A drives brand sells servo amplifiers to builders of packaging and assembly machines, and wants a matching 400 W AC servo motor with position feedback, made under contract. The builders bolt it straight to a screw or belt drive, often in a row with others, so three of its sides must stay flush. Their axes stay put without power, so no holding brake is needed. The maker is a small-motor works with hand-fed benches and simple fixtures. Special tools must pay for themselves within two years.

| Need | Target or limit |
|---|---|
| Volume | 60,000 a year |
| Rated output | 1.27 N m at 3000 rpm |
| Peak torque, top speed | 3.82 N m, 5000 rpm |
| Amplifier | 200 V three-phase, 2.8 A rated, 8.5 A peak; 5 V for feedback |
| Feedback | 13 bit, 8192 counts a turn |
| Rotor inertia | at most 0.22 × 10⁻⁴ kg m² |
| Shaft load | 245 N across, 25 mm ahead of the mounting face, with 74 N along |
| Life under that load | 15,000 h at 3000 rpm |
| Machine face | 60 mm square; pilot 50 h7, 3 mm high; four M5 socket screws on a 70 mm circle |
| Shaft | 14 h6, plain, tip 30 mm from the face |
| Length behind the face | at most 140 mm |
| Cable outlets | one side only, at most 15 mm proud, flexible cable not counted |
| Plugs | power: four poles, 6.35 mm pitch; feedback: six poles, shielded IEEE 1394 type |
| Mass with cables | at most 1.9 kg |
| Surroundings | IP55 except at the shaft and plugs; 40 °C air; winding within class B, 130 °C |
| Factory cost | at most US$80 |

# The design

The amplifier and the machine face fix much of this motor. Both torque ratings ask for the same thing: 1.27/2.8 and 3.82/8.5 are each 0.45 N m per ampere at the shaft. More turns would give that easily, but they also raise the voltage at 5000 rpm, and the supply stops at 200 V. The M5 heads sit 24.75 mm from the axis both ways, so the body needs a recess in each corner. A round core of 54 mm then leaves 3 mm of aluminium at the flats.

**Torque against inertia**

I choose a synchronous rotor with surface magnets, eight poles inside twelve teeth. The rotor is 25 mm across and the core's bore 26, which leaves a 0.5 mm air gap over a 52 mm core. A 30 mm rotor is tempting because torque goes with diameter squared, so the core could be 1.44 times shorter. Inertia goes with the fourth power, though, so magnets and yoke would still gain 1.44 times. At 25 mm they make about 0.135 of a total near 0.185 × 10⁻⁴ kg m². At 30 mm the total is about 0.245, past the limit.

Each tooth carries 54 turns and four teeth make a phase. With about 1 T in the gap I estimate 1.43 N m at 2.8 A and 4.0 N m at 8.5 A before friction, and about 170 V between lines at 5000 rpm. All three need testing.

The magnets are sixteen sintered arcs in two rows, bonded to a yoke turned in one piece with the C45 shaft. Twelve teeth and eight poles cog every 15°, so I offset the rows by 7.5° to make them oppose each other. At 5000 rpm a 4.6 g arc pulls outward with only 0.0046 × 0.0108 × 524² = 14 N. An aramid wrap 0.2 mm thick backs up the adhesive.

A one-piece core would save twelve joints, but the finished coils stand only about 0.5 mm apart at their closest and no winding needle fits there. I split the core into twelve teeth, wind each in the open and weld them into a ring. That takes 1248 laminations a motor, 75 million a year, which suits a progressive die that also presses the sheets into stacks. Moulded end insulators and folded polyester film keep the wire off the steel. A ring-shaped circuit board joins the coils into a star, which replaces hand wiring.

**Getting heat and torque into the machine**

The frame is a 6063 extrusion, sawn, bored and milled. I consider a die-cast barrel, but 1° of draft over 75 mm takes 1.3 mm from a 3 mm wall. The frame is shrunk on the core with 0.08 mm of grip. Aluminium outgrows steel by 11 × 10⁻⁶ × 54 × 70 = 0.04 mm at 90 °C, so half remains. Epoxy potting carries heat from coils to frame. I estimate 53 W of hot copper loss and a 68 K rise on a metal mounting, which is 108 °C in 40 °C air.

Two A380 die castings close the ends, with at least 0.3 mm of stock where they are turned. Four M3 × 85 tie screws pull the stack together. At 0.55 N m each gives about 0.55/(0.2 × 0.003) = 920 N, and the joints hold 4 × 920 × 0.15 × 0.028 = 15.5 N m by friction, against 3.82.

**The shaft**

The front bearing's middle lies 31 mm behind the side load and the rear one's 80 mm further back. The rear bearing therefore takes 245 × 31/80 = 95 N and the front one 340 N. The shaft's weakest section is the notched circlip groove, 14.3 mm across, where the nominal bending stress is 32 × 245 × 25.6/(π × 14.3³) = 22 MPa. Even four times that at the notch is 88 MPa, against about 250 MPa for C45 in bending fatigue.

The front bearing locates the rotor. A steel retainer clamps its outer ring; a shoulder and a circlip hold the inner one. The rear bearing floats, and a wave washer pushes it forward with 105 N. That exceeds the 74 N inward thrust, so the shaft doesn't shift under it. Pulled outward, the front bearing carries 179 N along with 340 N across, equivalent to about 0.5 kN. A 6202 then lasts (7.65/0.5)³ = 3580 million turns, or 19,900 h. The slimmer 6002 has the same bore but stays under 10,000 h.

**Reading the angle**

A bought encoder with its own bearings and coupling adds about 20 mm, which makes the motor roughly 145 mm long, and it would eat a large part of the US$80. I let the motor's bearings carry the code disc instead. It has 2048 lines at a radius of 12 mm, and four edges a line give 8192 counts. Centred to 0.005 mm it errs by 0.42 mrad, about half a count.

The disc runs 0.2 mm from a glass reticle on the detector, a gap set by a shim in the disc's hub. At 90 °C the aluminium outgrows the shaft by 11 × 10⁻⁶ × 101 × 70 = 0.08 mm and leaves 0.12, or 0.14 if the shaft runs 15 K hotter. A moulded ring keeps dust out and holds the emitter behind the disc. The encoder may reach 90 °C, so its detector and light source are grades for 110 °C or more; the signal cable's JST GH board connector is rated only to 85 °C and must give way to a type rated above 90 °C.

**Cables and seals**

Both cables leave on the top side. The 7 mm power cable enters a moulded hood 12 mm high and points toward the shaft; its cores drop through a spigot that seals in an O-ring in the frame. The 6 mm encoder cable rises through a 9.2 mm outlet on the encoder cover. Rubber bushes seal the jackets. Crimp rings take the pull, one cast into the hood's resin and one shut in a slot of the outlet. Flat gaskets seal the cover and outlet; flange sealant closes the frame's two joints. The earth core ends on a tag screwed to bare frame, and a spring pin at each end bonds the brackets.

Bearings, magnets, wire, resin, optics, plugs and standard screws are bought.

**Putting it together**

Nearly everything goes in from the rear, which suits simple fixtures. The rotor goes into the front bracket with its bearing, and the retainer is screwed on. A slide then brings the wound stator over the rotor while centres hold the shaft, because the magnets would otherwise snatch at the bore. The rear bearing, 28 mm across, can't pass a 26 mm bore, so it is pressed on afterwards. Rear bracket, tie screws, hood and encoder follow. The disc is centred under a microscope as the shaft turns, then bonded. Last, the encoder stores its commutation zero. The cover comes off with four screws for work on the encoder; the potted winding can't be repaired.

**Check against the brief**

- Rated and peak torque at the amplifier's currents: to be tested. The peak has only 5% in hand before friction.
- 5000 rpm within 200 V: to be tested.
- 8192 counts: met. Accuracy is to be tested.
- Inertia: met by calculation, 0.185 × 10⁻⁴ kg m².
- Shaft load and life: met by calculation, 19,900 h at the front bearing. Grease life is to be tested.
- Machine face and shaft: met, with the pilot at 49.99 and the shaft at 13.995 mm.
- Length: met, 124.5 mm.
- Outlets: met, 12 mm at most and all on top, so the other three sides stay flush. The encoder cable itself bends about 22 mm above the body.
- Plugs and the 5 V feedback supply: met.
- Mass: met, 1.7 kg with cables.
- IP55 and winding temperature: to be tested.
- Cost: not costed. Parts and labour have to be priced against US$80 before release. The encoder without bearings, the extruded frame and the openly wound teeth serve it.
- Volume and tool payback: not costed. Tool prices must be set against two years' savings. Castings, mouldings and stampings are chosen for 60,000 a year.

Some weak spots stay open. The shaft has no seal, so spray there can reach the front bearing; I have to ask the buyer whether to expect any, which would call for a bearing with rubbing seals. Only 0.9 mm of aluminium separates the tie screws' holes from the core's bore; the shrink stress there must be worked out, and the holes moved outward if it is too high. There is no temperature sensor, so overload protection rests on the amplifier, and the brand has yet to confirm that it can be set for this winding. Centring the disc is slow, skilled bench work; it must be timed to show how many benches 60,000 a year need.

design.py (build123d, millimetres) builds the pieces and their assembly, and ends with product, the parts list, where each made piece names the folder of its shop programs. Its other words: bodies: what moves as one, the first standing still; joins: how the copies of a body hold; joints: a tree, each at 0 in the pose drawn; flexible: thin and springy; cables: drawn only; order: each copy with the way it comes from, and how far; show: about six seconds of the product at work; stands: false if it is held, hung or bolted down; mounted: what a wall, door or bench holds; in_place: wound, tied or threaded where it sits; carries: the load of its use; yearly: how many are made in a year; spec: the ratings, loads, sizes and flows of such a product; drives: what moves each axis; tools: tool points with their payload; tolerances: datums, sizes and fits that matter, by piece. Part 1 of 2:

FILE: design.py
"""AC servo motor: 400 W, 200 V, 2.8 A, 1.27 N m at 3000 rpm, with a 13-bit optical encoder.

Round the shaft, z runs rearward from the mounting face, y points to the cable side, and a "station" is such a z.
"""
import functools
import math

from build123d import *


# ---- Body
SIDE = 60
BODY_L = 124.5
FLAT = 19.5  # from the axis to the walls of the corner recesses, which clear an M5 socket head
RECESS_R = 5
RIDGE_R = 1.5
FRAME_AT, REAR_AT, COVER_SEAM = 12, 87, 92  # stations of the three seams
SCREW_X, SCREW_Y = 15, 25.5  # cover screws lie in one ridge of each corner, tie screws in the other
DRAFT, CORE_DRAFT = 1, 2  # outside and inside of the castings
STOCK = 0.5  # machining stock
CAST_R = 0.6  # inside corners of the castings
LEAD_IN = 0.4
PLAY = 0.03  # taken off a spigot's diameter
VESTIGE_W, VESTIGE_H = 2, 0.5  # what is left of a moulding's gate, at most
GASKET_T, GASKET_GAP = 0.5, 0.4  # free and squeezed, between machined faces
DOWEL, DOWEL_D, DOWEL_L, DOWEL_SUNK = (-10.5, -27.3), 2, 8, 4.5  # a spring pin at each end of the frame clocks that bracket and bonds it to earth

# ---- Flange of the 60 mm servo frame: pilot 50 h7, four holes for M5 on 70; shaft 14 h6 to IEC 60072, its tip 30 from the flange
FLANGE_T, FLANGE_R, FLANGE_BLEND = 6, 3, 0.8
PILOT_D, PILOT_H = 49.99, 3
BOLT_CIRCLE, BOLT_HOLE = 70, 5.5
NOSE_D, NOSE_L = 13.995, 30

# ---- Bearings: bore, outside, width, inner ring's outside
FRONT_BEARING = (15, 35, 11, 21.4)  # 6202
REAR_BEARING = (12, 28, 8, 17.1)  # 6001
FRONT_BEARING_AT, REAR_BEARING_AT = 0.5, 82
JOURNAL_GRIP = 0.005  # both journals are k5, drawn at the middle of that band
FRONT_PLAY, REAR_PLAY, SEAT_LEAD_IN = 0.008, 0.014, 0.8  # seats H6, and G6 for the ring that floats
CLIP_T, CLIP_GROOVE_D, CLIP_GROOVE_W = 1, 14.3, 1.1  # DIN 471 15 x 1, ahead of the front inner ring
RETAINER_D, RETAINER_BORE, RETAINER_T, RETAINER_NIP = 48.6, 31, 2, 0.15  # clamps the front outer ring, which stands so far out of its seat
RETAINER_SCREW_R, RETAINER_SCREW_D, RETAINER_SCREW_L, RETAINER_SCREW_COUNT = 21, 3, 14, 3
WAVE_OD, WAVE_ID, WAVE_T, WAVE_H, WAVE_FREE = 27.6, 23, 0.5, 1.8, 3  # three waves, 105 N as fitted: more than the rated thrust of 74 N
WAVE_PRESS = 0.2  # so much of its travel is drawn, into the seat's floor

# ---- Front bracket
FRONT_SEAT_D, FRONT_SPIGOT_L = 53, 3
SHAFT_HOLE, LIP_RELIEF_D, LIP_RELIEF = 16, 30, 1.5  # the lip bears on the outer ring only, and clears the circlip
RECESS_D, RETAINER_HOLE, RETAINER_HEAD_HOLE, RETAINER_HEAD_DEPTH = 49, 3.4, 6, 2.7  # for the retainer and its screws
POCKET_R, POCKET_W, POCKET_ARC, POCKET_FLOOR = 21.8, 3.8, 92, 2
LIGHTENING_D, TIE_CORE_D, LIGHTENING_DEPTH = 3.8, 2.2, 9
TIE_D, TIE_L, TIE_HOLE, TIE_THREAD_L, TIE_DRILL_L = 3, 85, 3.3, 9, 9.8
TIE_SHANK_D, TIE_ROLLED_L = 2.68, 12  # longer than stock screws, with a rolled thread
TIE_HEAD_HOLE, TIE_HEAD_DEPTH = 5.8, 3.1

# ---- Frame
FRAME_L = REAR_AT - FRAME_AT
FRAME_RAW_BORE = 52  # as extruded
LEAD_HOLE, LEAD_HOLE_AT = 6.8, 81.5  # for the hood's spigot
O_RING_BORE, O_RING_CORD, GLAND_D, GLAND_DEPTH, GLAND_LEAD_IN = 6.5, 1.2, 8.5, 1.7, 0.25  # squeezed by a fifth round that spigot
EARTH_POCKET_W, EARTH_POCKET_DEPTH, EARTH_THREAD_L, EARTH_DRILL_L = 6.4, 5.2, 6.4, 7.8  # in the rear end, open to the bore
EARTH_SCREW_D, EARTH_SCREW_L, TAG_T, TAG_EYE_X, EARTH_WASHER = 3, 6, 0.3, 10.5, (6, 0.4)

# ---- Stator: 12 teeth for 8 poles
TEETH, FIRST_TOOTH = 12, -15
PHASES = "UWV"  # from tooth to tooth: the sequence U, V, W then turns the shaft forward, counterclockwise seen from the load
CORE_D, CORE_BORE, CORE_AT, CORE_L = 54, 26, 21, 52
CORE_GRIP = 0.08  # the frame is shrunk on at 180 C; half of this is left at 90 C
LAMINATION_T = 0.5
LAMINATIONS = round(CORE_L / LAMINATION_T)
TOOTH_W, SHOE_X, YOKE_X, SLOT_MOUTH, ROOT_R = 4, 14.1, 23.6, 2.2, 0.5
TONGUE_R, TONGUE_AT, SEAM_NOTCH_R = 0.5, 25.5, 0.5
DIMPLES, DIMPLE_D, DIMPLE_H, DIMPLE_GRIP = [(16, 0), (22, 0)], 1.2, 0.25, 0.02  # half-sheared: the die presses each sheet into the one before
PEG_D, PEG_PLAY, PEG_L, PEG_X = 1.4, 0.1, 2, 25.6  # a peg behind the tooth's root locates each insulator, the winding holds it
CHEEK_H, BARREL_H, STANDOFF_H, STANDOFF_W = 4, 1.2, 5.2, 2.2  # tooth insulator
INNER_CHEEK_W, OUTER_CHEEK_W, OUTER_CHEEK_R, CHEEK_GATE_X = 5.8, 10.4, 26.45, 24.8
LINER_T, LINER_OVERHANG, LINER_SHOE_LEG, LINER_YOKE_LEG = 0.25, 0.6, 1.3, 4
LINER_L = CORE_L + 2 * LINER_OVERHANG
WIRE_D, LAYER_RISE = 0.64, 0.555  # 0.6 mm copper with its enamel, laid in the grooves of the layer below
COIL_LAYERS = (2, 2, 2, 3, 3, 3, 4, 4, 4, 5, 5, 5, 6, 6)  # 54 turns, from the shoe to the yoke
COIL_X = (SHOE_X + YOKE_X - len(COIL_LAYERS) * WIRE_D) / 2
PIN_W, PIN_L, PIN_X, PIN_Y, PIN_DEPTH, PIN_HOLE = 0.8, 7, 24.95, 2.4, 3, 1.5
PIN_GRIP = 0.06
POTTING_AT, BEAD_R, BEAD_H, BEAD_GAP = 15.4, 23.7, 1.5, 4.4  # a bead of the resin covers the live joints beside the frame
RING_BOARD_D, RING_BOARD_BORE, RING_BOARD_T = 53.2, 29, 1.6
RING_BOARD_AT = CORE_AT + CORE_L + STANDOFF_H
LEAD_PAD_R, LEAD_PAD_TURN, LEAD_PAD_HOLE = 21.4, -8, 1.5  # beside the first pin of each phase

# ---- Rotor
MAGNET_D, MAGNET_BORE, MAGNET_L, MAGNET_AT = 24.6, 18.6, 26, 21  # two rows of arcs, with gaps in which the yoke can grow
MAGNET_ARC, MAGNET_SKEW, POLES = 42, 7.5, 8
WRAP_D = 25  # leaves an air gap of 0.5
BOND = 0.1  # taken off a diameter for adhesive
SHOULDER_D, COLLAR_D, COLLAR_L, REAR_SHOULDER_D = 19.8, 21.5, 2, 15
STUB_D, STUB_AT, SHAFT_END = 8, 90.5, 102.5
HUB_SCREW_D, HUB_SCREW_L, HUB_THREAD_L, HUB_DRILL_L = 3, 8, 6.5, 8.5
CENTRE_D = 3  # centre hole in the nose

# ---- Rear bracket, from its seat on the frame
BAND_L = COVER_SEAM - REAR_AT
REAR_SPIGOT_L, REAR_BOSS_D, REAR_BORE = 2, 34, 22
REAR_POCKET_D, REAR_POCKET_FLOOR, REAR_PAD_Z = 49, 3.5, 0.5
PLATFORM_D, PLATFORM_H = 49.8, 2  # centres the cover and carries the encoder

# ---- Encoder
HOUSING_AT = COVER_SEAM + PLATFORM_H
HOUSING_D, HOUSING_T, MOUNT_H, MOUNT_D, MOUNT_X = 44, 3, 4.5, 6.2, 18.7
HOUSING_HUB_D, HOUSING_BORE, HOUSING_SPIGOT_L = 26, 17, 2
DECK_AT = HOUSING_AT + MOUNT_H + HOUSING_T  # the housing's rear face
DISC_D, DISC_BORE, DISC_T, TRACK_R = 30, 10, 1, 12  # 2048 lines
DISC_SHIFT = 0.2  # so far the disc can be pushed on its hub, to centre its tracks
HUB_D, HUB_L, HUB_FLANGE_D, HUB_FLANGE_T, HUB_PILOT_H, HUB_HOLE = 11, 8.8, 15, 1.5, 1.5, 3.2
DETECTOR_BOARD_W, DETECTOR_BOARD_IN, DETECTOR_BOARD_OUT, DETECTOR_BOARD_T = 19.4, 8.4, 20.6, 0.8
DETECTOR_SCREWS = [(-7, -16.5), (7, -16.5)]
DETECTOR_L, DETECTOR_W, DETECTOR_H = 4.4, 3, 1.2
RETICLE_T, OPTICAL_GAP = 0.3, 0.2  # the chrome sides of reticle and disc face each other; 0.14 is left when hot
DISC_AT = DECK_AT + DETECTOR_BOARD_T + DETECTOR_H + RETICLE_T + OPTICAL_GAP
SHIM_D, SHIM_BORE, SHIM_T = 7.9, 4, 0.3  # DIN 988 4 x 8, centred by the hub's bore and chosen by gauge to set that gap
HEADER_R, HEADER_PITCH, HEADER_HOLE, HEADER_WINDOW = 18, 1.27, 0.65, (6.4, 4.2)
HEADER_BODY_H, HEADER_PIN_W, HEADER_MATING_L, HEADER_SOCKET_H = 2.5, 0.4, 4.5, 4.4
RING_D, RING_BORE, RING_H, RING_SKIRT = 46.8, 44.1, 9.1, 1.5  # dust ring
RING_RIM_H, KEY_W, KEY_R, KEY_PLAY = 1, 2, 21.2, 0.1  # its rim centres the main board; one rib keys it to that board and to the housing
RING_BOSS_D, ARM_W, ARM_T, LED_TUBE_D, LED_TUBE_L = 5.4, 10, 1.6, 7.4, 4.6
LED_D, LED_H, LED_FLANGE_D, LED_FLANGE_T, LED_STANDOFF, LED_PITCH, LED_HOLE = 4.7, 4.7, 5.4, 0.4, 0.4, 2.54, 0.9  # TO-46 can with a lens
MAIN_BOARD_D, MAIN_BOARD_T, BOARD_SCREW_R = 45, 1.2, 19
MAIN_BOARD_AT = DECK_AT + RING_H
BOARD_SCREW_D, BOARD_HOLE = 2, 2.2
SOCKET_Y, SOCKET_W, SOCKET_L, SOCKET_H, SOCKET_PITCH = 14, 9.5, 4.05, 4.25, 1.25  # JST GH, five poles

# ---- Encoder cover
COVER_AT = COVER_SEAM + GASKET_GAP
COVER_L = BODY_L - COVER_AT
COVER_WALL, COVER_EDGE_R, COVER_BOSS_R = 2.4, 0.6, 4.5
NOTCH_DEPTH, NOTCH_X, NOTCH_Y, NOTCH_R = 6, 11.4, 22.5, 3
SMALL_SCREW_D, SMALL_HOLE = 2.5, 2.9
COVER_SCREW_L, HOUSING_SCREW_L = 30, 12
RIB_W, RIB_Y, OUTLET_THREAD_L, OUTLET_DRILL_L = 5.5, 24.2, 3.6, 4.3  # takes the outlet's screws in blind holes
SEAL_W, SEAL_HOLE = 3.1, 3  # the cover's gasket runs round each screw

# ---- Power hood: x forward from its rear face, z up from the frame
HOOD_AT, HOOD_L, HOOD_W, HOOD_H, HOOD_R, HOOD_DRAFT = 92.3, 20.3, 20.6, 12, 1.5, 2
ROOF_W, ROOF_FALL, HOOD_STEP_L, HOOD_STEP_H, HOOD_CROWN_R, HOOD_EDGE_R = 11.4, 2, 5.8, 10, 8, 0.6
HOOD_WALL, ROOF_T = 1.6, 1.3
HOOD_SCREW_X, HOOD_SCREW_Y, HOOD_SEAT_H, HOOD_POCKET_R, HOOD_SCREW_L = 2.9, 7, 5.5, 2.8, 10
HOOD_THREAD_L, HOOD_DRILL_L = 4.8, 5.6
HOOD_GAP, FOOT_FROM, FOOT_TO = 0.2, 0.4, 5.2  # it stands on the rear bracket, by a foot round its screws, and clears the frame
BASE_T, BASE_LEDGE, NIPPLE_D, NIPPLE_BORE, NIPPLE_L = 1.2, 0.5, 6.6, 4.6, 3.2  # its base, with the spigot that seals in the frame
POWER_CABLE_D, POWER_CABLE_H = 7, 6.4
HOOD_HOLE, POWER_BUSH_L, POWER_NECK_L, POWER_TAIL = 8.4, 0.8, 1.3, 0.7
CRIMP_L, CRIMP_T, CRIMP_BITE, CRIMP_EAR = 2.5, 0.5, 0.7, 3  # each ring is closed so much under its jacket's diameter
BUSH_GRIP, NECK_GRIP = 0.5, 0.05  # each bush is bored so much under its cable, which swells it in its hole

# ---- Encoder outlet: about the cable, z up from the frame's top
OUTLET_AT, OUTLET_L, OUTLET_W, OUTLET_H, OUTLET_R, OUTLET_DRAFT, OUTLET_EDGE_R = 98.8, 12.4, 24.6, 9.2, 3, 2, 0.8
OUTLET_SCREW_Y, OUTLET_SEAT_H, OUTLET_POCKET_R, OUTLET_SCREW_L = 9.3, 6.2, 3.2, 10
OUTLET_TOP_W = 20  # its ends slope down to the screws' seats
SIGNAL_CABLE_D, BUSH_NECK_D, BUSH_H = 6, 8.6, 8.2
WINDOW_L, WINDOW_W, SIGNAL_TAIL = 9.4, 6.2, 1.5  # in the cover: the board plug passes through it
BUSH_FOOT_D, BUSH_FOOT_H, BUSH_SQUEEZE, EAR_PLAY = 9.8, 4.5, 0.3, 0.1

# ---- Nameplate
LABEL_AT, LABEL_L, LABEL_W, LABEL_T, LABEL_R = 21, 23, 35, 0.2, 1.5

# ---- Fasteners: head diameter and height by thread. All but the earth screw go in with threadlocker.
PAN_HEADS = {2: (4, 1.6), 2.5: (5, 2.1), 3: (5.6, 2.4)}  # ISO 7045
SEMS_HEAD, SEMS_WASHER = (4.5, 1.7), (5.2, 0.5)  # JIS B 1188, M2.5
CAP_HEAD_D, CAP_HEAD_H, CAP_KEY, CAP_SOCKET, CAP_CHAMFER = 5.5, 3, 2.5, 1.65, 0.3  # ISO 4762, M3
PITCH = {2: 0.4, 2.5: 0.45, 3: 0.5}

LOW = (Align.CENTER, Align.CENTER, Align.MIN)
HIGH = (Align.CENTER, Align.CENTER, Align.MAX)


def polar(r, angle):
    return r * math.cos(math.radians(angle)), r * math.sin(math.radians(angle))


def lean(height, angle):
    return height * math.tan(math.radians(angle))


def tap_drill(thread):
    return thread - PITCH[thread]


def pinwheel(x, y):
    return [(x, y), (-y, x), (-x, -y), (y, -x)]


COVER_SCREWS = pinwheel(SCREW_X, SCREW_Y)
TIE_SCREWS = pinwheel(-SCREW_X, SCREW_Y)
BOLTS = pinwheel(*polar(BOLT_CIRCLE / 2, 45))
BOARD_SCREWS = pinwheel(*polar(BOARD_SCREW_R, 45))
MOUNTS = [(-MOUNT_X, 0), (MOUNT_X, 0)]
EARTH = COVER_SCREWS[1]  # in the frame's ridge round the corner from the cable's hole
EARTH_ANGLE = math.degrees(math.atan2(EARTH[1], EARTH[0]))
RETAINER_SCREWS = [polar(RETAINER_SCREW_R, 90 + 360 / RETAINER_SCREW_COUNT * k) for k in range(RETAINER_SCREW_COUNT)]
TOOTH_ANGLES = [FIRST_TOOTH + 360 / TEETH * k for k in range(TEETH)]
COIL_PINS = [polar(math.hypot(PIN_X, PIN_Y), a + side * math.degrees(math.atan2(PIN_Y, PIN_X))) for a in TOOTH_ANGLES for side in (-1, 1)]
LEAD_PADS = [polar(LEAD_PAD_R, a + LEAD_PAD_TURN) for a in TOOTH_ANGLES[:3]]
HEADER_PINS = [((column - 1.5) * HEADER_PITCH, -HEADER_R + (row - 0.5) * HEADER_PITCH) for column in range(4) for row in (1, 0)]
LED_LEADS = [(side * LED_PITCH / 2, -TRACK_R) for side in (-1, 1)]
HOOD_SCREWS = [(HOOD_SCREW_X, side * HOOD_SCREW_Y) for side in (-1, 1)]
OUTLET_SCREWS = [(0, side * OUTLET_SCREW_Y) for side in (-1, 1)]
HOOD_SCREW_Z = HOOD_AT - HOOD_SCREW_X - REAR_AT  # in the rear bracket
OUTLET_Z, OUTLET_SEAT_Y = OUTLET_AT - COVER_AT, SIDE / 2 - GASKET_GAP  # in the cover
SEAT_MARGIN = 0.3  # of the milled seat round the outlet


def level(z):
    return Plane.XY.offset(z)


def half_section(points):
    """A closed outline of (radius, z) points, to be revolved about z; a third number rounds that corner."""
    with BuildSketch(Plane.XZ) as section:
        Polygon(*[p[:2] for p in points], align=None)
        for r, z, corner in (p for p in points if len(p) > 2):
            fillet(section.vertices().sort_by_distance((r, z, 0))[0], corner)
    return section.sketch


def body_outline(inset=0.0, ridge=RIDGE_R):
    """The body's section: a square with a recess in each corner."""
    side, flats = SIDE - 2 * inset, 2 * (FLAT - inset)
    with BuildSketch() as outline:
        Rectangle(side, flats)
        Rectangle(flats, side)
        corners = outline.vertices().group_by(lambda v: round(math.hypot(v.X, v.Y), 3))
        fillet(corners[0], RECESS_R + inset / 2)
        fillet([v for v in outline.vertices() if max(abs(v.X), abs(v.Y)) > side / 2 - 0.01 and min(abs(v.X), abs(v.Y)) > flats / 2 - 0.01], ridge)
    return outline.sketch


# ---------------------------------------------------------------- housing
FRONT_END = FRAME_AT + FRONT_SPIGOT_L
RETAINER_AT = FRONT_BEARING_AT + FRONT_BEARING[2]
RECESS_AT = RETAINER_AT - RETAINER_NIP
FRONT_BORE, REAR_SEAT_D = FRONT_BEARING[1] + FRONT_PLAY, REAR_BEARING[1] + REAR_PLAY


@functools.cache
def cast_front_bracket():
    parting, face, end, bore = -STOCK, FRAME_AT + STOCK, FRONT_END + STOCK, FRONT_BEARING[1] / 2 - 0.3
    pilot, spigot, relief, floor = PILOT_D / 2 + STOCK, FRONT_SEAT_D / 2 + STOCK, FRONT_BEARING_AT - LIP_RELIEF, FRONT_BEARING_AT + STOCK
    recess, shelf = RECESS_D / 2 - 0.3, RECESS_AT + STOCK
    with BuildPart() as casting:
        with BuildSketch(level(parting)):
            Rectangle(2 * SIDE, 2 * SIDE)
        extrude(amount=FLANGE_T + STOCK)
        extrude(level(parting) * body_outline(), amount=face - parting, taper=DRAFT)
        fillet(casting.faces().filter_by(Plane.XY).sort_by(Axis.Z)[1].inner_wires().edges(), FLANGE_BLEND)
        with BuildSketch(level(parting)):
            RectangleRounded(SIDE, SIDE, FLANGE_R)
        extrude(amount=face - parting, taper=DRAFT, mode=Mode.INTERSECT)
        revolve(half_section([(SHAFT_HOLE / 2 - STOCK - 0.15, parting - PILOT_H), (pilot - 0.15, parting - PILOT_H), (pilot, parting, CAST_R), (spigot + 1, parting), (spigot + 1, face), (spigot, face, CAST_R),
                              (spigot - 0.15, end), (0, end), (0, parting - PILOT_H)]), Axis.Z)
        revolve(half_section([(0, parting - PILOT_H), (SHAFT_HOLE / 2 - STOCK - 0.15, parting - PILOT_H), (SHAFT_HOLE / 2 - STOCK, relief), (LIP_RELIEF_D / 2, relief, CAST_R),
                              (LIP_RELIEF_D / 2 + 0.1, floor), (bore - lean(shelf - floor, CORE_DRAFT), floor, CAST_R), (bore, shelf), (recess - 0.2, shelf), (recess, end), (0, end)]),
                Axis.Z, mode=Mode.SUBTRACT)
        with BuildPart(mode=Mode.SUBTRACT) as pockets:  # between the bearing's boss and the wall, with a rib for each of the retainer's screws
            with BuildSketch(level(shelf)):
                with PolarLocations(0, RETAINER_SCREW_COUNT, -90):
                    SlotArc(Edge.make_circle(POCKET_R, start_angle=-POCKET_ARC / 2, end_angle=POCKET_ARC / 2), POCKET_W)
            extrude(amount=POCKET_FLOOR - shelf, taper=CORE_DRAFT)
            fillet(pockets.edges().group_by(Axis.Z)[0], 0.8)
        with Locations(*[(x, y, POCKET_FLOOR) for x, y in RETAINER_SCREWS]):
            Cone(RETAINER_HOLE / 2, RETAINER_HOLE / 2 + lean(shelf - POCKET_FLOOR, CORE_DRAFT), shelf - POCKET_FLOOR, align=LOW, mode=Mode.SUBTRACT)
        with Locations(*[(x, y, FRAME_AT + STOCK) for x, y in COVER_SCREWS]):
            Cone(LIGHTENING_D / 2 - lean(LIGHTENING_DEPTH, 3), LIGHTENING_D / 2, LIGHTENING_DEPTH, align=HIGH, mode=Mode.SUBTRACT)
        with Locations(*[(x, y, FRAME_AT + STOCK) for x, y in TIE_SCREWS]):  # cored, then drilled out
            Cone(TIE_CORE_D / 2 - lean(LIGHTENING_DEPTH, CORE_DRAFT), TIE_CORE_D / 2, LIGHTENING_DEPTH, align=HIGH, mode=Mode.SUBTRACT)
    return casting.part


# Turned faces as (radius, z), each in the order that the tool runs
FRONT_FACE = [(SHAFT_HOLE / 2, -PILOT_H), (PILOT_D / 2 - LEAD_IN, -PILOT_H), (PILOT_D / 2, LEAD_IN - PILOT_H), (PILOT_D / 2, 0), (SIDE * 0.72, 0)]
FRONT_SPIGOT = [((FRONT_SEAT_D - PLAY) / 2 - LEAD_IN, FRONT_END), ((FRONT_SEAT_D - PLAY) / 2, FRONT_END - LEAD_IN), ((FRONT_SEAT_D - PLAY) / 2, FRAME_AT), (SIDE * 0.61, FRAME_AT)]
FRONT_SEAT = [(RECESS_D / 2 + LEAD_IN, FRONT_END), (RECESS_D / 2, FRONT_END - LEAD_IN), (RECESS_D / 2, RECESS_AT), (FRONT_BORE / 2 + LEAD_IN, RECESS_AT), (FRONT_BORE / 2, RECESS_AT - LEAD_IN),
              (FRONT_BORE / 2, FRONT_BEARING_AT), (SHAFT_HOLE / 2, FRONT_BEARING_AT), (SHAFT_HOLE / 2, -PILOT_H - 1)]


def make_front_bracket():
    with BuildPart() as bracket:
        add(cast_front_bracket())
        revolve(half_section([*FRONT_FACE, (SIDE, 0), (SIDE, -2 * PILOT_H), (FRONT_FACE[0][0], -2 * PILOT_H)]), Axis.Z, mode=Mode.SUBTRACT)
        revolve(half_section([(0, FRONT_END), *FRONT_SPIGOT, (FRONT_SPIGOT[-1][0], FRONT_END + 1), (0, FRONT_END + 1)]), Axis.Z, mode=Mode.SUBTRACT)
        revolve(half_section([(0, FRONT_END), *FRONT_SEAT, (0, -PILOT_H - 1)]), Axis.Z, mode=Mode.SUBTRACT)
        with Locations(*[Location((x, y, -PILOT_H), (180, 0, 0)) for x, y in RETAINER_SCREWS]):
            CounterBoreHole(RETAINER_HOLE / 2, RETAINER_HEAD_HOLE / 2, RETAINER_HEAD_DEPTH)
        with Locations((*DOWEL, FRAME_AT)):
            Hole(DOWEL_D / 2, DOWEL_SUNK)
        with Locations(*BOLTS):
            Hole(BOLT_HOLE / 2)
        with Locations(*[(x, y, FRAME_AT) for x, y in TIE_SCREWS]):
            Hole(TIE_D / 2, TIE_THREAD_L)
            Hole(tap_drill(TIE_D) / 2, TIE_DRILL_L)
    return bracket.part


def make_bearing_retainer():
    with BuildPart() as retainer:
        Cylinder(RETAINER_D / 2, RETAINER_T, align=LOW)
        Hole(RETAINER_BORE / 2)
        with Locations(*RETAINER_SCREWS):
            Hole(RETAINER_SCREW_D / 2)
    return retainer.part


def frame_profile():
    """The extruded section."""
    with BuildSketch() as profile:
        add(body_outline())
        Circle(FRAME_RAW_BORE / 2, mode=Mode.SUBTRACT)
        with Locations(*TIE_SCREWS):
            Circle(TIE_HOLE / 2, mode=Mode.SUBTRACT)
    return profile.sketch


FRAME_BORE = [(CORE_D / 2 + LEAD_IN, FRAME_L), (CORE_D / 2, FRAME_L - LEAD_IN), (CORE_D / 2, CORE_AT - FRAME_AT), (FRONT_SEAT_D / 2, CORE_AT - FRAME_AT), (FRONT_SEAT_D / 2, LEAD_IN), (FRONT_SEAT_D / 2 + LEAD_IN, 0)]


def make_frame():
    with BuildPart() as frame:
        extrude(frame_profile(), amount=FRAME_L)
        revolve(half_section([(0, FRAME_L), *FRAME_BORE, (0, 0)]), Axis.Z, mode=Mode.SUBTRACT)  # the step stops the core
        with Locations(Location((0, SIDE / 2, LEAD_HOLE_AT - FRAME_AT), (-90, 0, 0))):
            CounterBoreHole(LEAD_HOLE / 2, GLAND_D / 2, GLAND_DEPTH, SIDE / 4)
            Cone(GLAND_D / 2, GLAND_D / 2 + GLAND_LEAD_IN, GLAND_LEAD_IN, align=HIGH, mode=Mode.SUBTRACT)
        with BuildSketch(level(FRAME_L)):  # the earth tag's pocket
            with Locations(Pos(*EARTH) * Rot(0, 0, EARTH_ANGLE)):
                Circle(EARTH_POCKET_W / 2)
                Rectangle(EARTH_POCKET_W, EARTH_POCKET_W, align=(Align.MAX, Align.CENTER))
        extrude(amount=-EARTH_POCKET_DEPTH, mode=Mode.SUBTRACT)
        with Locations((*EARTH, FRAME_L - EARTH_POCKET_DEPTH)):
            Hole(EARTH_SCREW_D / 2, EARTH_THREAD_L)
            Hole(tap_drill(EARTH_SCREW_D) / 2, EARTH_DRILL_L)
        with Locations((*DOWEL, 0), (*DOWEL, FRAME_L)):
            Cylinder(DOWEL_D / 2, 2 * DOWEL_SUNK, mode=Mode.SUBTRACT)
    return frame.part


REAR_BOSS_END = REAR_BEARING_AT - REAR_AT
REAR_FLOOR = REAR_BOSS_END + REAR_BEARING[2] + WAVE_H
REAR_TOP = BAND_L + PLATFORM_H


@functools.cache
def cast_rear_bracket():
    parting, end, top = -STOCK, REAR_BOSS_END - STOCK, REAR_TOP + STOCK
    spigot, boss, wall, bore = CORE_D / 2 + STOCK, REAR_BOSS_D / 2, REAR_POCKET_D / 2, REAR_BEARING[1] / 2 - 0.3
    platform, depth = PLATFORM_D / 2 + STOCK, REAR_POCKET_FLOOR + REAR_SPIGOT_L
    with BuildPart() as casting:
        extrude(level(parting) * body_outline(), amount=BAND_L + 2 * STOCK, taper=DRAFT)
        revolve(half_section([(0, end), (boss - lean(-REAR_SPIGOT_L - end, 3), end), (boss, -REAR_SPIGOT_L), (spigot - 0.1, -REAR_SPIGOT_L), (spigot, parting, CAST_R), (spigot + 1, parting), (spigot + 1, BAND_L + STOCK),
                              (platform, BAND_L + STOCK, CAST_R), (platform - 0.15, top), (0, top)]), Axis.Z)
        with BuildPart(mode=Mode.SUBTRACT):  # room for the power cores
            revolve(half_section([(boss, -REAR_SPIGOT_L), (boss + lean(depth, 3), REAR_POCKET_FLOOR, 1), (wall - lean(depth, 3), REAR_POCKET_FLOOR, 1), (wall, -REAR_SPIGOT_L)]), Axis.Z)
        with BuildSketch(level(REAR_POCKET_FLOOR)):  # ribs for the encoder's screws
            with PolarLocations((boss + wall) / 2, 2):
                Rectangle(wall - boss + 2, 6.4)
        extrude(amount=REAR_PAD_Z - REAR_POCKET_FLOOR, taper=3)
        revolve(half_section([(0, end), (bore, end), (bore - lean(REAR_FLOOR - end, CORE_DRAFT), REAR_FLOOR - STOCK, CAST_R), (REAR_BORE / 2 - 0.3, REAR_FLOOR - STOCK), (REAR_BORE / 2 - STOCK, top), (0, top)]), Axis.Z, mode=Mode.SUBTRACT)
    return casting.part


REAR_SPIGOT = [((CORE_D - PLAY) / 2 - LEAD_IN, -REAR_SPIGOT_L), ((CORE_D - PLAY) / 2, LEAD_IN - REAR_SPIGOT_L), ((CORE_D - PLAY) / 2, 0), (SIDE * 0.61, 0)]
REAR_SEAT = [(REAR_SEAT_D / 2 + SEAT_LEAD_IN, REAR_BOSS_END), (REAR_SEAT_D / 2, REAR_BOSS_END + SEAT_LEAD_IN), (REAR_SEAT_D / 2, REAR_FLOOR), (REAR_BORE / 2, REAR_FLOOR), (REAR_BORE / 2, REAR_TOP + 1)]
REAR_FACE = [(REAR_BORE / 2, REAR_TOP), (PLATFORM_D / 2 - LEAD_IN, REAR_TOP), (PLATFORM_D / 2, REAR_TOP - LEAD_IN), (PLATFORM_D / 2, BAND_L), (SIDE * 0.61, BAND_L)]


def make_rear_bracket():
    with BuildPart() as bracket:
        add(cast_rear_bracket())
        revolve(half_section([*REAR_SPIGOT, (REAR_SPIGOT[-1][0], REAR_BOSS_END), (REAR_SPIGOT[0][0], REAR_BOSS_END)]), Axis.Z, mode=Mode.SUBTRACT)
        with Locations((0, 0, REAR_BOSS_END)):
            Cylinder(REAR_BOSS_D, 1, align=HIGH, mode=Mode.SUBTRACT)
        revolve(half_section([(0, REAR_BOSS_END), *REAR_SEAT, (0, REAR_TOP + 1)]), Axis.Z, mode=Mode.SUBTRACT)
        revolve(half_section([*REAR_FACE, (REAR_FACE[-1][0], REAR_TOP + 1), (REAR_BORE / 2, REAR_TOP + 1)]), Axis.Z, mode=Mode.SUBTRACT)
        with Locations(*[(x, y, BAND_L) for x, y in TIE_SCREWS]):
            CounterBoreHole(TIE_HOLE / 2, TIE_HEAD_HOLE / 2, TIE_HEAD_DEPTH)
        with Locations(*COVER_SCREWS, *MOUNTS):
            Hole(SMALL_SCREW_D / 2)
        with Locations(DOWEL):
            Hole(DOWEL_D / 2)
        with Locations(*[Location((y, SIDE / 2, HOOD_SCREW_Z), (-90, 0, 0)) for _, y in HOOD_SCREWS]):
            Hole(SMALL_SCREW_D / 2, HOOD_THREAD_L)
            Hole(tap_drill(SMALL_SCREW_D) / 2, HOOD_DRILL_L)
    return bracket.part


@functools.cache
def cover_core():
    """All that the die's core forms, from the stock on the rim: the room, with an even wall, and the four screw holes."""
    floor = COVER_L - COVER_WALL
    depth, seat = floor + STOCK, COVER_L - NOTCH_DEPTH + STOCK
    grown = lean(depth, CORE_DRAFT)
    with BuildPart() as core:
        extrude(level(-STOCK) * body_outline(COVER_WALL, grown + 0.8), amount=depth, taper=CORE_DRAFT)
        fillet(core.edges().group_by(Axis.Z)[-1], CAST_R)
        with BuildSketch(level(floor)):  # a boss for each screw
            with PolarLocations(0, 4):
                with Locations((SCREW_X + COVER_BOSS_R, SCREW_Y + COVER_BOSS_R)):
                    RectangleRounded(4 * COVER_BOSS_R + 2 * grown, 4 * COVER_BOSS_R + 2 * grown, COVER_BOSS_R + grown)
        extrude(amount=-depth, taper=CORE_DRAFT, mode=Mode.SUBTRACT)
        with BuildSketch(level(floor)):  # a rib for each of the outlet's screws
            with Locations(*[(y, SIDE / 2) for _, y in OUTLET_SCREWS]):
                RectangleRounded(RIB_W + 2 * grown, SIDE - 2 * RIB_Y + 2 * grown, 1 + grown)
        extrude(amount=-depth, taper=CORE_DRAFT, mode=Mode.SUBTRACT)
        with Locations(*[(x, y, -STOCK) for x, y in COVER_SCREWS]):
            Cone(SMALL_HOLE / 2 + lean(seat, 1.7), SMALL_HOLE / 2, seat, align=LOW)
    return core.part


@functools.cache
def cast_cover():
    with BuildPart() as casting:
        extrude(level(-STOCK) * body_outline(), amount=COVER_L + STOCK, taper=DRAFT)
        fillet(casting.edges().group_by(Axis.Z)[-1], COVER_EDGE_R)
        with BuildSketch(level(COVER_L)):  # a notch for each screw's head
            with PolarLocations(0, 4):
                with Locations((NOTCH_X + 2 * NOTCH_R, NOTCH_Y + 2 * NOTCH_R)):
                    RectangleRounded(4 * NOTCH_R, 4 * NOTCH_R, NOTCH_R)
        extrude(amount=-NOTCH_DEPTH, taper=CORE_DRAFT, mode=Mode.SUBTRACT)
        add(cover_core(), mode=Mode.SUBTRACT)
    return casting.part


def make_encoder_cover():
    with BuildPart() as cover:
        add(cast_cover())
        Box(2 * SIDE, 2 * SIDE, 2 * STOCK, align=HIGH, mode=Mode.SUBTRACT)  # the rim is faced for the gasket
        seat = Plane.XZ.offset(-OUTLET_SEAT_Y)
        with BuildSketch(seat):  # a level seat for the outlet, open toward the rim
            with Locations((0, OUTLET_Z + OUTLET_L / 2 + SEAT_MARGIN)):
                RectangleRounded(OUTLET_W + 2 * SEAT_MARGIN, 2 * OUTLET_L, OUTLET_R + SEAT_MARGIN, align=(Align.CENTER, Align.MAX))
        extrude(amount=-1, mode=Mode.SUBTRACT)
        with BuildSketch(seat):
            with Locations((0, OUTLET_Z)):
                SlotOverall(WINDOW_L, WINDOW_W)
        extrude(amount=2 * COVER_WALL, mode=Mode.SUBTRACT)
        with Locations(*[Location((y, OUTLET_SEAT_Y, OUTLET_Z), (-90, 0, 0)) for _, y in OUTLET_SCREWS]):
            Hole(SMALL_SCREW_D / 2, OUTLET_THREAD_L)
            Hole(tap_drill(SMALL_SCREW_D) / 2, OUTLET_DRILL_L)
    return cover.part


def make_cover_gasket():
    with BuildPart() as gasket:
        with BuildSketch():
            add(body_outline())
            with BuildSketch(mode=Mode.SUBTRACT):
                add(body_outline(SEAL_W, 0.5))
                with PolarLocations(0, 4):
                    with Locations((SCREW_X + COVER_BOSS_R, SCREW_Y + COVER_BOSS_R)):
                        RectangleRounded(4 * COVER_BOSS_R, 4 * COVER_BOSS_R, COVER_BOSS_R, mode=Mode.SUBTRACT)
            with Locations(*COVER_SCREWS):
                Circle(SEAL_HOLE / 2, mode=Mode.SUBTRACT)
        extrude(amount=GASKET_T)
    return gasket.part


# ---------------------------------------------------------------- stator: one tooth lies along x
HALF_PITCH = 180 / TEETH


def sector(radius):
    with BuildSketch() as wedge:
        Polygon((0, 0), (radius, -lean(radius, HALF_PITCH)), (radius, lean(radius, HALF_PITCH)), align=None)
    return wedge.sketch


def make_lamination():
    outside = (CORE_D + CORE_GRIP) / 2
    with BuildPart() as lamination:
        with BuildSketch() as flat:
            Circle(outside)
            Circle(CORE_BORE / 2, mode=Mode.SUBTRACT)
            add(sector(CORE_D), mode=Mode.INTERSECT)
            for side in (-1, 1):
                with Locations(((SHOE_X + YOKE_X) / 2, side * (TOOTH_W + CORE_BORE) / 2)):
                    RectangleRounded(YOKE_X - SHOE_X, CORE_BORE, ROOT_R, mode=Mode.SUBTRACT)  # half a slot
                with PolarLocations(SHOE_X, 1, side * HALF_PITCH):
                    Rectangle(4, SLOT_MOUTH, mode=Mode.SUBTRACT)
                with PolarLocations(TONGUE_AT, 1, side * HALF_PITCH):
                    Circle(TONGUE_R, mode=Mode.ADD if side > 0 else Mode.SUBTRACT)  # tongue and groove
                with PolarLocations(outside, 1, side * HALF_PITCH):
                    Circle(SEAM_NOTCH_R, mode=Mode.SUBTRACT)  # the seam with the next tooth lies in this notch, under the shrink seat
            with Locations((PEG_X, 0)):
                Circle(PEG_D / 2, mode=Mode.SUBTRACT)
        extrude(amount=LAMINATION_T)
        with Locations(*DIMPLES):
            Cylinder(DIMPLE_D / 2, LAMINATION_T + DIMPLE_H, align=LOW)
            Cylinder((DIMPLE_D - DIMPLE_GRIP) / 2, DIMPLE_H, align=LOW, mode=Mode.SUBTRACT)
    return lamination.part


def make_tooth_insulator():
    with BuildPart() as insulator:
        with BuildSketch():
            with Locations((SHOE_X, 0)):
                Rectangle(3, INNER_CHEEK_W, align=(Align.MAX, Align.CENTER))
            Circle(CORE_BORE / 2 + 0.05, mode=Mode.SUBTRACT)
        extrude(amount=CHEEK_H, taper=DRAFT)
        with BuildSketch():
            with Locations((YOKE_X, 0)):
                Rectangle(4, OUTER_CHEEK_W, align=(Align.MIN, Align.CENTER))
            Circle(OUTER_CHEEK_R, mode=Mode.INTERSECT)
        extrude(amount=CHEEK_H, taper=DRAFT)
        with BuildPart() as barrel:  # the wire turns over it
            with BuildSketch():
                with Locations(((SHOE_X + YOKE_X) / 2, 0)):
                    Rectangle(YOKE_X - SHOE_X + 1, TOOTH_W)
            extrude(amount=BARREL_H, taper=DRAFT)
            fillet(barrel.edges().group_by(Axis.Z)[-1].filter_by(Axis.X), 0.4)
        with Locations((PIN_X, 0, CHEEK_H)):
            Cone(STANDOFF_W / 2, STANDOFF_W / 2 - 0.05, STANDOFF_H - CHEEK_H, align=LOW)  # carries the connection board
        with Locations((PEG_X, 0)):
            Cylinder((PEG_D - PEG_PLAY) / 2, PEG_L, align=HIGH)
        chamfer(insulator.edges().group_by(Axis.Z)[0], 0.3)
        with Locations(*DIMPLES):  # room for the last sheet's dimples
            Cylinder(DIMPLE_D / 2 + PEG_PLAY, DIMPLE_H + PEG_PLAY, align=LOW, mode=Mode.SUBTRACT)
        with Locations((PIN_X, -PIN_Y, CHEEK_H), (PIN_X, PIN_Y, CHEEK_H)):
            Box(PIN_W - PIN_GRIP, PIN_W - PIN_GRIP, PIN_DEPTH, align=HIGH, mode=Mode.SUBTRACT)
    return insulator.part


def liner_profile():
    """A channel whose web lies on the tooth; its legs cover the shoe and the yoke."""
    width = YOKE_X - SHOE_X
    with BuildSketch() as profile:
        RectangleRounded(width, 3 * LINER_YOKE_LEG, ROOT_R, align=Align.MIN)
        with Locations((LINER_T, LINER_T)):
            RectangleRounded(width - 2 * LINER_T, 3 * LINER_YOKE_LEG, ROOT_R - LINER_T, align=Align.MIN, mode=Mode.SUBTRACT)
        with Locations((0, LINER_SHOE_LEG), (width / 2, LINER_YOKE_LEG)):
            Rectangle(width / 2, 3 * LINER_YOKE_LEG, align=Align.MIN, mode=Mode.SUBTRACT)
    return profile.sketch


def make_slot_liner():
    with BuildPart() as liner:
        extrude(liner_profile(), amount=LINER_L / 2, both=True)
    return liner.part


def coil_outline(layers):
    """The outside of so many layers of wire round a tooth."""
    build = WIRE_D + (layers - 1) * LAYER_RISE if layers else 0
    with BuildSketch() as outline:
        RectangleRounded(TOOTH_W + 2 * (LINER_T + build), CORE_L + 2 * (BARREL_H + build), LINER_OVERHANG + build)
    return outline.sketch


def make_coil():
    with BuildPart() as coil:
        for k, layers in enumerate(COIL_LAYERS):
            with BuildPart() as turns:
                extrude(Plane.YZ.offset(COIL_X + k * WIRE_D) * coil_outline(layers), amount=WIRE_D)
                ends = turns.edges().group_by(Axis.X)
                chamfer(ends[0] + ends[-1], 0.18)
        with BuildPart(mode=Mode.SUBTRACT):
            extrude(Plane.YZ * coil_outline(0), amount=CORE_D)
        chamfer([e for face in (coil.faces().sort_by(Axis.X)[0], coil.faces().sort_by(Axis.X)[-1]) for e in face.inner_wires()[0].edges()], 0.18)
        with Locations(*[(PIN_X, y, CORE_L / 2 + CHEEK_H) for y in (-PIN_Y, PIN_Y)]):  # both ends are wrapped round their pins
            Cylinder(PIN_W / 2 + WIRE_D, WIRE_D, align=LOW)
            Box(PIN_X - YOKE_X + 0.8, WIRE_D, WIRE_D - 0.2, align=(Align.MAX, Align.CENTER, Align.MIN))
            Box(PIN_W, PIN_W, 2 * WIRE_D, mode=Mode.SUBTRACT)
    return coil.part


def make_coil_pin():
    with BuildPart() as pin:
        Box(PIN_W, PIN_W, PIN_L, align=LOW)
    return pin.part


def make_connection_board():
    with BuildPart() as board:
        with BuildSketch():
            Circle(RING_BOARD_D / 2)
            Circle(RING_BOARD_BORE / 2, mode=Mode.SUBTRACT)
            with Locations(*COIL_PINS):
                Circle(PIN_HOLE / 2, mode=Mode.SUBTRACT)
            with Locations(*LEAD_PADS):
                Circle(LEAD_PAD_HOLE / 2, mode=Mode.SUBTRACT)
        extrude(amount=RING_BOARD_T)
    return board.part


def make_potting():
    """The resin round the twelve wound teeth; z = 0 is the middle of the core."""
    # It also fills the narrow gaps round the insulators, which are drawn empty
    middle, coil_end = CORE_AT + CORE_L / 2, COIL_X + len(COIL_LAYERS) * WIRE_D
    front, rear, bore = POTTING_AT - middle, RING_BOARD_AT - middle, CORE_BORE / 2 + 0.1
    inward, outward = (Align.MAX, Align.CENTER, Align.CENTER), (Align.MIN, Align.CENTER, Align.CENTER)
    with BuildPart() as tooth:
        with Locations((COIL_X, 0)):
            Box(4, TOOTH_W + 2 * LINER_SHOE_LEG, CORE_L + 2 * CHEEK_H, align=inward)
        with Locations((coil_end, 0)):
            Box(8, OUTER_CHEEK_W, CORE_L + 2 * STANDOFF_H, align=outward)
            Box(8, CORE_BORE / 2 + 3, LINER_L, align=outward)
        with Locations((CHEEK_GATE_X, 0)):  # the resin closes round the vestiges of the insulators' gates
            Box(VESTIGE_W, OUTER_CHEEK_W + 2 * VESTIGE_H, CORE_L + 2 * VESTIGE_W)
        for layers in set(COIL_LAYERS):
            start = COIL_X + COIL_LAYERS.index(layers) * WIRE_D
            extrude(Plane.YZ.offset(start) * coil_outline(layers), amount=COIL_LAYERS.count(layers) * WIRE_D)
    with BuildPart() as potting:
        revolve(half_section([(bore, front + SEAT_LEAD_IN), (bore + SEAT_LEAD_IN, front), (FRONT_SEAT_D / 2, front), (FRONT_SEAT_D / 2, -CORE_L / 2), (CORE_D / 2, -CORE_L / 2),
                              (CORE_D / 2, rear), (bore, rear)]), Axis.Z)
        for angle in TOOTH_ANGLES:
            add(tooth.part, rotation=(0, 0, angle), mode=Mode.SUBTRACT)
        edge, face = RING_BOARD_D / 2, rear + RING_BOARD_T
        revolve(half_section([(edge, LINER_L / 2), (CORE_D / 2, LINER_L / 2), (CORE_D / 2, face + BEAD_H), (BEAD_R, face + BEAD_H), (BEAD_R, face), (edge, face)]), Axis.Z)
        for angle in TOOTH_ANGLES:
            with Locations(Pos(0, 0, CORE_L / 2 + CHEEK_H - PIN_DEPTH) * Rot(0, 0, angle)):
                with Locations((PIN_X, -PIN_Y), (PIN_X, PIN_Y)):
                    Box(PIN_W, PIN_W, PIN_L, align=LOW, mode=Mode.SUBTRACT)
        with Locations((0, CORE_D / 2, face)):  # the way in for the power cores
            Box(BEAD_GAP, CORE_BORE / 2, 2 * BEAD_H, align=LOW, mode=Mode.SUBTRACT)
        with Locations((0, CORE_D / 2, LEAD_HOLE_AT - middle)):
            Cylinder(LEAD_HOLE / 2, 1.2, rotation=(90, 0, 0), mode=Mode.SUBTRACT)
    return potting.part


# ---------------------------------------------------------------- rotor
CLIP_AT = FRONT_BEARING_AT - CLIP_T  # the groove is placed by the wall that takes the thrust; its play lies under the ring
MAGNET_END = MAGNET_AT + 2 * MAGNET_L
FRONT_JOURNAL_D, REAR_JOURNAL_D = FRONT_BEARING[0] + JOURNAL_GRIP, REAR_BEARING[0] + JOURNAL_GRIP
# Steps as (diameter, from, to), from the nose to the collar and from the encoder's end to the collar
FRONT_STEPS = [(NOSE_D, -NOSE_L, -PILOT_H), (FRONT_JOURNAL_D, -PILOT_H, RETAINER_AT), (SHOULDER_D, RETAINER_AT, MAGNET_AT - COLLAR_L), (COLLAR_D, MAGNET_AT - COLLAR_L, MAGNET_AT)]
REAR_STEPS = [(STUB_D - PLAY, SHAFT_END, STUB_AT), (REAR_JOURNAL_D, STUB_AT, REAR_BEARING_AT), (REAR_SHOULDER_D, REAR_BEARING_AT, MAGNET_END), (MAGNET_BORE - BOND, MAGNET_END, MAGNET_AT)]
SHAFT_CHAMFER = 0.3


def stepped(steps):
    """The (radius, z) outline of steps, each with a lead-in."""
    return [p for d, start, end in steps for p in ((d / 2 - SHAFT_CHAMFER, start), (d / 2, start + math.copysign(SHAFT_CHAMFER, end - start)), (d / 2, end))]


def make_shaft():
    with BuildPart() as shaft:
        revolve(half_section([(0, -NOSE_L), *stepped(FRONT_STEPS), *stepped(REAR_STEPS)[::-1], (0, SHAFT_END)]), Axis.Z)
        with BuildSketch(level(CLIP_AT)):
            Circle(SHOULDER_D / 2)
            Circle(CLIP_GROOVE_D / 2, mode=Mode.SUBTRACT)
        extrude(amount=CLIP_GROOVE_W, mode=Mode.SUBTRACT)
        with Locations((0, 0, SHAFT_END)):
            Hole(HUB_SCREW_D / 2, HUB_THREAD_L)
            Hole(tap_drill(HUB_SCREW_D) / 2, HUB_DRILL_L)
            Cone(0, CENTRE_D / 2 + 0.4, (CENTRE_D / 2 + 0.4) * math.sqrt(3), align=HIGH, mode=Mode.SUBTRACT)
        with Locations((0, 0, -NOSE_L)):
            Cone(CENTRE_D / 2, 0, CENTRE_D / 2 * math.sqrt(3), align=LOW, mode=Mode.SUBTRACT)
    return shaft.part


def make_tube(outside, bore, length):
    with BuildPart() as tube:
        Cylinder(outside / 2, length, align=LOW)
        Hole(bore / 2)
    return tube.part


def make_magnet():
    with BuildPart() as magnet:
        with BuildSketch(Plane.XZ):
            with Locations((MAGNET_BORE / 2, 0)):
                Rectangle((MAGNET_D - MAGNET_BORE) / 2, MAGNET_L, align=Align.MIN)
        revolve(axis=Axis.Z, revolution_arc=MAGNET_ARC)
    return magnet.part


def make_magnet_wrap():
    return make_tube(WRAP_D, MAGNET_D, 2 * MAGNET_L)


def raceway(size):
    """Pitch radius and radius of a bearing's balls."""
    bore, outside, _, _ = size
    return (bore + outside) / 4, 0.15 * (outside - bore)


def make_inner_ring(size):
    bore, _, width, land = size
    pitch, ball = raceway(size)
    with BuildPart() as ring:
        Cylinder(land / 2, width, align=LOW)
        Hole(bore / 2)
        chamfer(ring.edges().filter_by(GeomType.CIRCLE).sort_by(SortBy.RADIUS)[:2], 0.3)
        with Locations((0, 0, width / 2)):
            Torus(pitch, ball + 0.02, mode=Mode.SUBTRACT)
    return ring.part

def make_outer_ring(size):
    """With its shields and its row of balls."""
    _, outside, width, land = size
    with BuildPart() as ring:
        Cylinder(outside / 2, width, align=LOW)
        chamfer(ring.edges().filter_by(GeomType.CIRCLE), 0.3)
        Hole(land / 2 + 0.25)
        with Locations((0, 0, width / 2)):
            Torus(*raceway(size))
    return ring.part


def make_circlip():
    lug, lug_w, back, hole, gap, inner = 3.6, 3.4, 2.2, 1.7, 3.3, CLIP_GROOVE_D / 2
    across = (gap + lug_w) / 2
    with BuildPart() as ring:
        with BuildSketch() as flat:
            with Locations((0, 0.2 * back)):
                Circle(inner + 0.8 * back)
            with Locations((-across, -0.6 * inner), (across, -0.6 * inner)):
                Rectangle(lug_w, inner + lug, align=(Align.CENTER, Align.MAX))
            Circle(inner + lug, mode=Mode.INTERSECT)
            Circle(inner, mode=Mode.SUBTRACT)
            Rectangle(gap, inner + 2 * lug, align=(Align.CENTER, Align.MAX), mode=Mode.SUBTRACT)
            fillet(flat.vertices(), 0.15 * back)
            with Locations(*[(side * across, -math.sqrt((inner + lug - hole) ** 2 - across ** 2)) for side in (-1, 1)]):
                Circle(hole / 2, mode=Mode.SUBTRACT)
        extrude(amount=CLIP_T)
    return ring.part


def wave(radius):
    rise = (WAVE_H + WAVE_PRESS - WAVE_T) / 2
    return Edge.make_spline([(*polar(radius, a), rise + rise * math.cos(math.radians(3 * a))) for a in range(0, 360, 10)], periodic=True)


def make_wave_washer():
    with BuildPart() as washer:
        extrude(Face.make_surface_from_curves(wave(WAVE_ID / 2), wave(WAVE_OD / 2)), amount=WAVE_T, dir=(0, 0, 1))
    return washer.part


# ---------------------------------------------------------------- encoder
DECK = MOUNT_H + HOUSING_T


@functools.cache
def cast_encoder_housing():
    parting, end, hub, spigot = DECK + STOCK, -HOUSING_SPIGOT_L, HOUSING_HUB_D / 2, REAR_BORE / 2 + STOCK
    with BuildPart() as casting:
        revolve(half_section([(HOUSING_BORE / 2, parting), (HOUSING_D / 2, parting), (HOUSING_D / 2 - lean(HOUSING_T + STOCK, DRAFT), MOUNT_H), (hub + 0.2, MOUNT_H, 1), (hub, -STOCK),
                              (spigot, -STOCK, CAST_R), (spigot - 0.1, end), (HOUSING_BORE / 2 + lean(parting - end, CORE_DRAFT), end)]), Axis.Z)
        with BuildSketch(level(MOUNT_H)):  # two mounts, each ribbed to the hub
            with PolarLocations(MOUNT_X, 2):
                Circle(MOUNT_D / 2)
                Rectangle(MOUNT_X - hub + 1, HOUSING_T, align=(Align.MAX, Align.CENTER))
        extrude(amount=-MOUNT_H - STOCK, taper=CORE_DRAFT)
        with BuildSketch(level(parting)):  # room for the header's pins
            with Locations((0, -HEADER_R)):
                RectangleRounded(*HEADER_WINDOW, 1)
        extrude(amount=-2, taper=5, mode=Mode.SUBTRACT)
        with BuildSketch(level(parting)):  # a notch for the dust ring's key
            with Locations((0, KEY_R)):
                RectangleRounded(KEY_W - KEY_PLAY, 2 * KEY_W, 0.5, align=(Align.CENTER, Align.MIN))
        extrude(amount=MOUNT_H - parting, taper=-CORE_DRAFT, mode=Mode.SUBTRACT)
    return casting.part


HOUSING_SPIGOT = [((REAR_BORE - PLAY) / 2 - LEAD_IN, -HOUSING_SPIGOT_L), ((REAR_BORE - PLAY) / 2, LEAD_IN - HOUSING_SPIGOT_L), ((REAR_BORE - PLAY) / 2, 0), (HOUSING_D / 2 + 1, 0)]


def make_encoder_housing():
    with BuildPart() as housing:
        add(cast_encoder_housing())
        with Locations((0, 0, DECK)):
            Cylinder(HOUSING_D, 1, align=LOW, mode=Mode.SUBTRACT)
        revolve(half_section([*HOUSING_SPIGOT, (HOUSING_SPIGOT[-1][0], -HOUSING_SPIGOT_L - 1), (HOUSING_SPIGOT[0][0], -HOUSING_SPIGOT_L - 1)]), Axis.Z, mode=Mode.SUBTRACT)
        with Locations(*MOUNTS):
            Hole(SMALL_HOLE / 2)
        with Locations(*BOARD_SCREWS, *DETECTOR_SCREWS):
            Hole(BOARD_SCREW_D / 2)
    return housing.part


# The hub's z = 0 is the disc's seat
HUB_FLOOR = SHAFT_END + SHIM_T - DISC_AT
HUB_SLEEVE = [(HUB_D / 2 - 0.2, -HUB_L), (HUB_D / 2, 0.2 - HUB_L), (HUB_D / 2, -HUB_FLANGE_T), (HUB_FLANGE_D / 2, -HUB_FLANGE_T), (HUB_FLANGE_D / 2, 0)]
HUB_PILOT_R = DISC_BORE / 2 - DISC_SHIFT
HUB_PILOT = [(HUB_PILOT_R - 0.3, HUB_PILOT_H), (HUB_PILOT_R, HUB_PILOT_H - 0.3), (HUB_PILOT_R, 0)]
HUB_BORE = [(STUB_D / 2 + 0.3, -HUB_L), (STUB_D / 2, 0.3 - HUB_L), (STUB_D / 2, HUB_FLOOR), (HUB_HOLE / 2, HUB_FLOOR)]


def make_disc_hub():
    with BuildPart() as hub:
        revolve(half_section([*HUB_SLEEVE, *HUB_PILOT[::-1], (HUB_HOLE / 2, HUB_PILOT_H), *HUB_BORE[::-1]]), Axis.Z)
    return hub.part


def make_hub_shim():
    return make_tube(SHIM_D, SHIM_BORE, SHIM_T)


def make_code_disc():
    return make_tube(DISC_D, DISC_BORE, DISC_T)


def make_dust_ring():
    """Its z = 0 is the face under the main board; skirt, bosses and the emitter's tube point to -z."""
    height, wall, rim = RING_H + RING_SKIRT, RING_BORE / 2 + 0.5, MAIN_BOARD_D / 2 + KEY_PLAY
    with BuildPart() as ring:
        revolve(half_section([(RING_BORE / 2, 0), (rim, 0), (rim, RING_RIM_H - 0.3), (rim + 0.3, RING_RIM_H), (RING_D / 2, RING_RIM_H), (RING_D / 2, 0),
                              (RING_D / 2 - lean(height, DRAFT), -height), (RING_BORE / 2 + lean(height, DRAFT), -height)]), Axis.Z)
        with BuildSketch() as key:
            with Locations((0, KEY_R)):
                RectangleRounded(KEY_W, rim + 0.3 - KEY_R, 0.5, align=(Align.CENTER, Align.MIN))
        extrude(key.sketch, amount=-height, taper=DRAFT)
        extrude(key.sketch, amount=RING_RIM_H)
        with BuildSketch():
            with PolarLocations(BOARD_SCREW_R, 4, 45):
                Circle(RING_BOSS_D / 2)
                Rectangle(wall - BOARD_SCREW_R, 3.6, align=(Align.MIN, Align.CENTER))
        extrude(amount=-RING_H, taper=DRAFT)
        with BuildSketch():  # the emitter's arm
            with Locations((0, -TRACK_R + LED_TUBE_D / 2 + 0.5)):
                RectangleRounded(ARM_W, RING_D / 2, 2, align=(Align.CENTER, Align.MAX))
            Circle(wall, mode=Mode.INTERSECT)
        extrude(amount=-ARM_T, taper=DRAFT)
        with Locations((0, -TRACK_R)):
            Cone(LED_TUBE_D / 2 - lean(LED_TUBE_L, 4), LED_TUBE_D / 2, LED_TUBE_L, align=HIGH)
            CounterBoreHole(LED_D / 2 + 0.05, LED_FLANGE_D / 2 + 0.1, LED_STANDOFF + LED_FLANGE_T)
        with BuildSketch():
            with Locations((0, -HEADER_R)):
                RectangleRounded(*HEADER_WINDOW, 0.5)
        extrude(amount=-ARM_T, taper=DRAFT, mode=Mode.SUBTRACT)
        with Locations(*BOARD_SCREWS):
            Cone(BOARD_HOLE / 2 + lean(RING_H, DRAFT), BOARD_HOLE / 2, RING_H, align=HIGH, mode=Mode.SUBTRACT)
    return ring.part


def make_detector_board():
    with BuildPart() as board:
        with BuildSketch() as flat:
            with Locations((0, -DETECTOR_BOARD_IN)):
                Rectangle(DETECTOR_BOARD_W, DETECTOR_BOARD_OUT - DETECTOR_BOARD_IN, align=(Align.CENTER, Align.MAX))
            corners = flat.vertices().group_by(Axis.Y)
            fillet(corners[0], 4)
            fillet(flat.vertices().group_by(Axis.Y)[-1], 1)
            with Locations(*DETECTOR_SCREWS):
                Circle(BOARD_HOLE / 2, mode=Mode.SUBTRACT)
            with Locations(*HEADER_PINS):
                Circle(HEADER_HOLE / 2, mode=Mode.SUBTRACT)
        extrude(amount=DETECTOR_BOARD_T)
    return board.part


def make_main_board():
    with BuildPart() as board:
        with BuildSketch():
            Circle(MAIN_BOARD_D / 2)
            with Locations((0, KEY_R - KEY_PLAY)):
                RectangleRounded(KEY_W + 2 * KEY_PLAY, 2 * KEY_W, 0.6, align=(Align.CENTER, Align.MIN), mode=Mode.SUBTRACT)
            for places, hole in ((BOARD_SCREWS, BOARD_HOLE), (HEADER_PINS, HEADER_HOLE), (LED_LEADS, LED_HOLE)):
                with Locations(*places):
                    Circle(hole / 2, mode=Mode.SUBTRACT)
        extrude(amount=MAIN_BOARD_T)
    return board.part


def make_detector():
    """A photodiode array with its comparators, in a clear TSSOP-8."""
    with BuildPart() as chip:
        Box(DETECTOR_L, DETECTOR_W, DETECTOR_H, align=LOW)
        with GridLocations(5.2, 0.65, 2, 4):
            Box(1.2, 0.25, 0.2, align=LOW)
    return chip.part


def make_reticle():
    """The fixed slits: a window for each track, with A and B a quarter of a pitch apart."""
    with BuildPart() as reticle:
        Box(DETECTOR_L, DETECTOR_W, RETICLE_T, align=LOW)
    return reticle.part


def make_emitter():
    """A point source at the focus of its lens; z = 0 is the board."""
    can, tip = LED_STANDOFF + LED_H - 1, LED_STANDOFF + LED_H
    with BuildPart() as led:
        with Locations((0, 0, LED_STANDOFF)):
            Cylinder(LED_FLANGE_D / 2, LED_FLANGE_T, align=LOW)
            Cylinder(LED_D / 2, can - LED_STANDOFF, align=LOW)
            with GridLocations(LED_PITCH, 1, 2, 1):
                Box(0.5, 0.5, 3, align=HIGH)
        with Locations((0, 0, tip)):
            Sphere(2.3, arc_size1=25, align=HIGH)  # the lens
    return led.part


def make_header_pins():
    with BuildPart() as pins:
        with Locations((0, 0, -DETECTOR_BOARD_T - 0.5)):
            with GridLocations(HEADER_PITCH, HEADER_PITCH, 4, 2):
                Box(HEADER_PIN_W, HEADER_PIN_W, DETECTOR_BOARD_T + 0.5 + HEADER_BODY_H + HEADER_MATING_L, align=LOW)
    return pins.part


def make_header_body():
    with BuildPart() as body:
        Box(4 * HEADER_PITCH, 3.4, HEADER_BODY_H, align=LOW)
        add(make_header_pins(), mode=Mode.SUBTRACT)
    return body.part
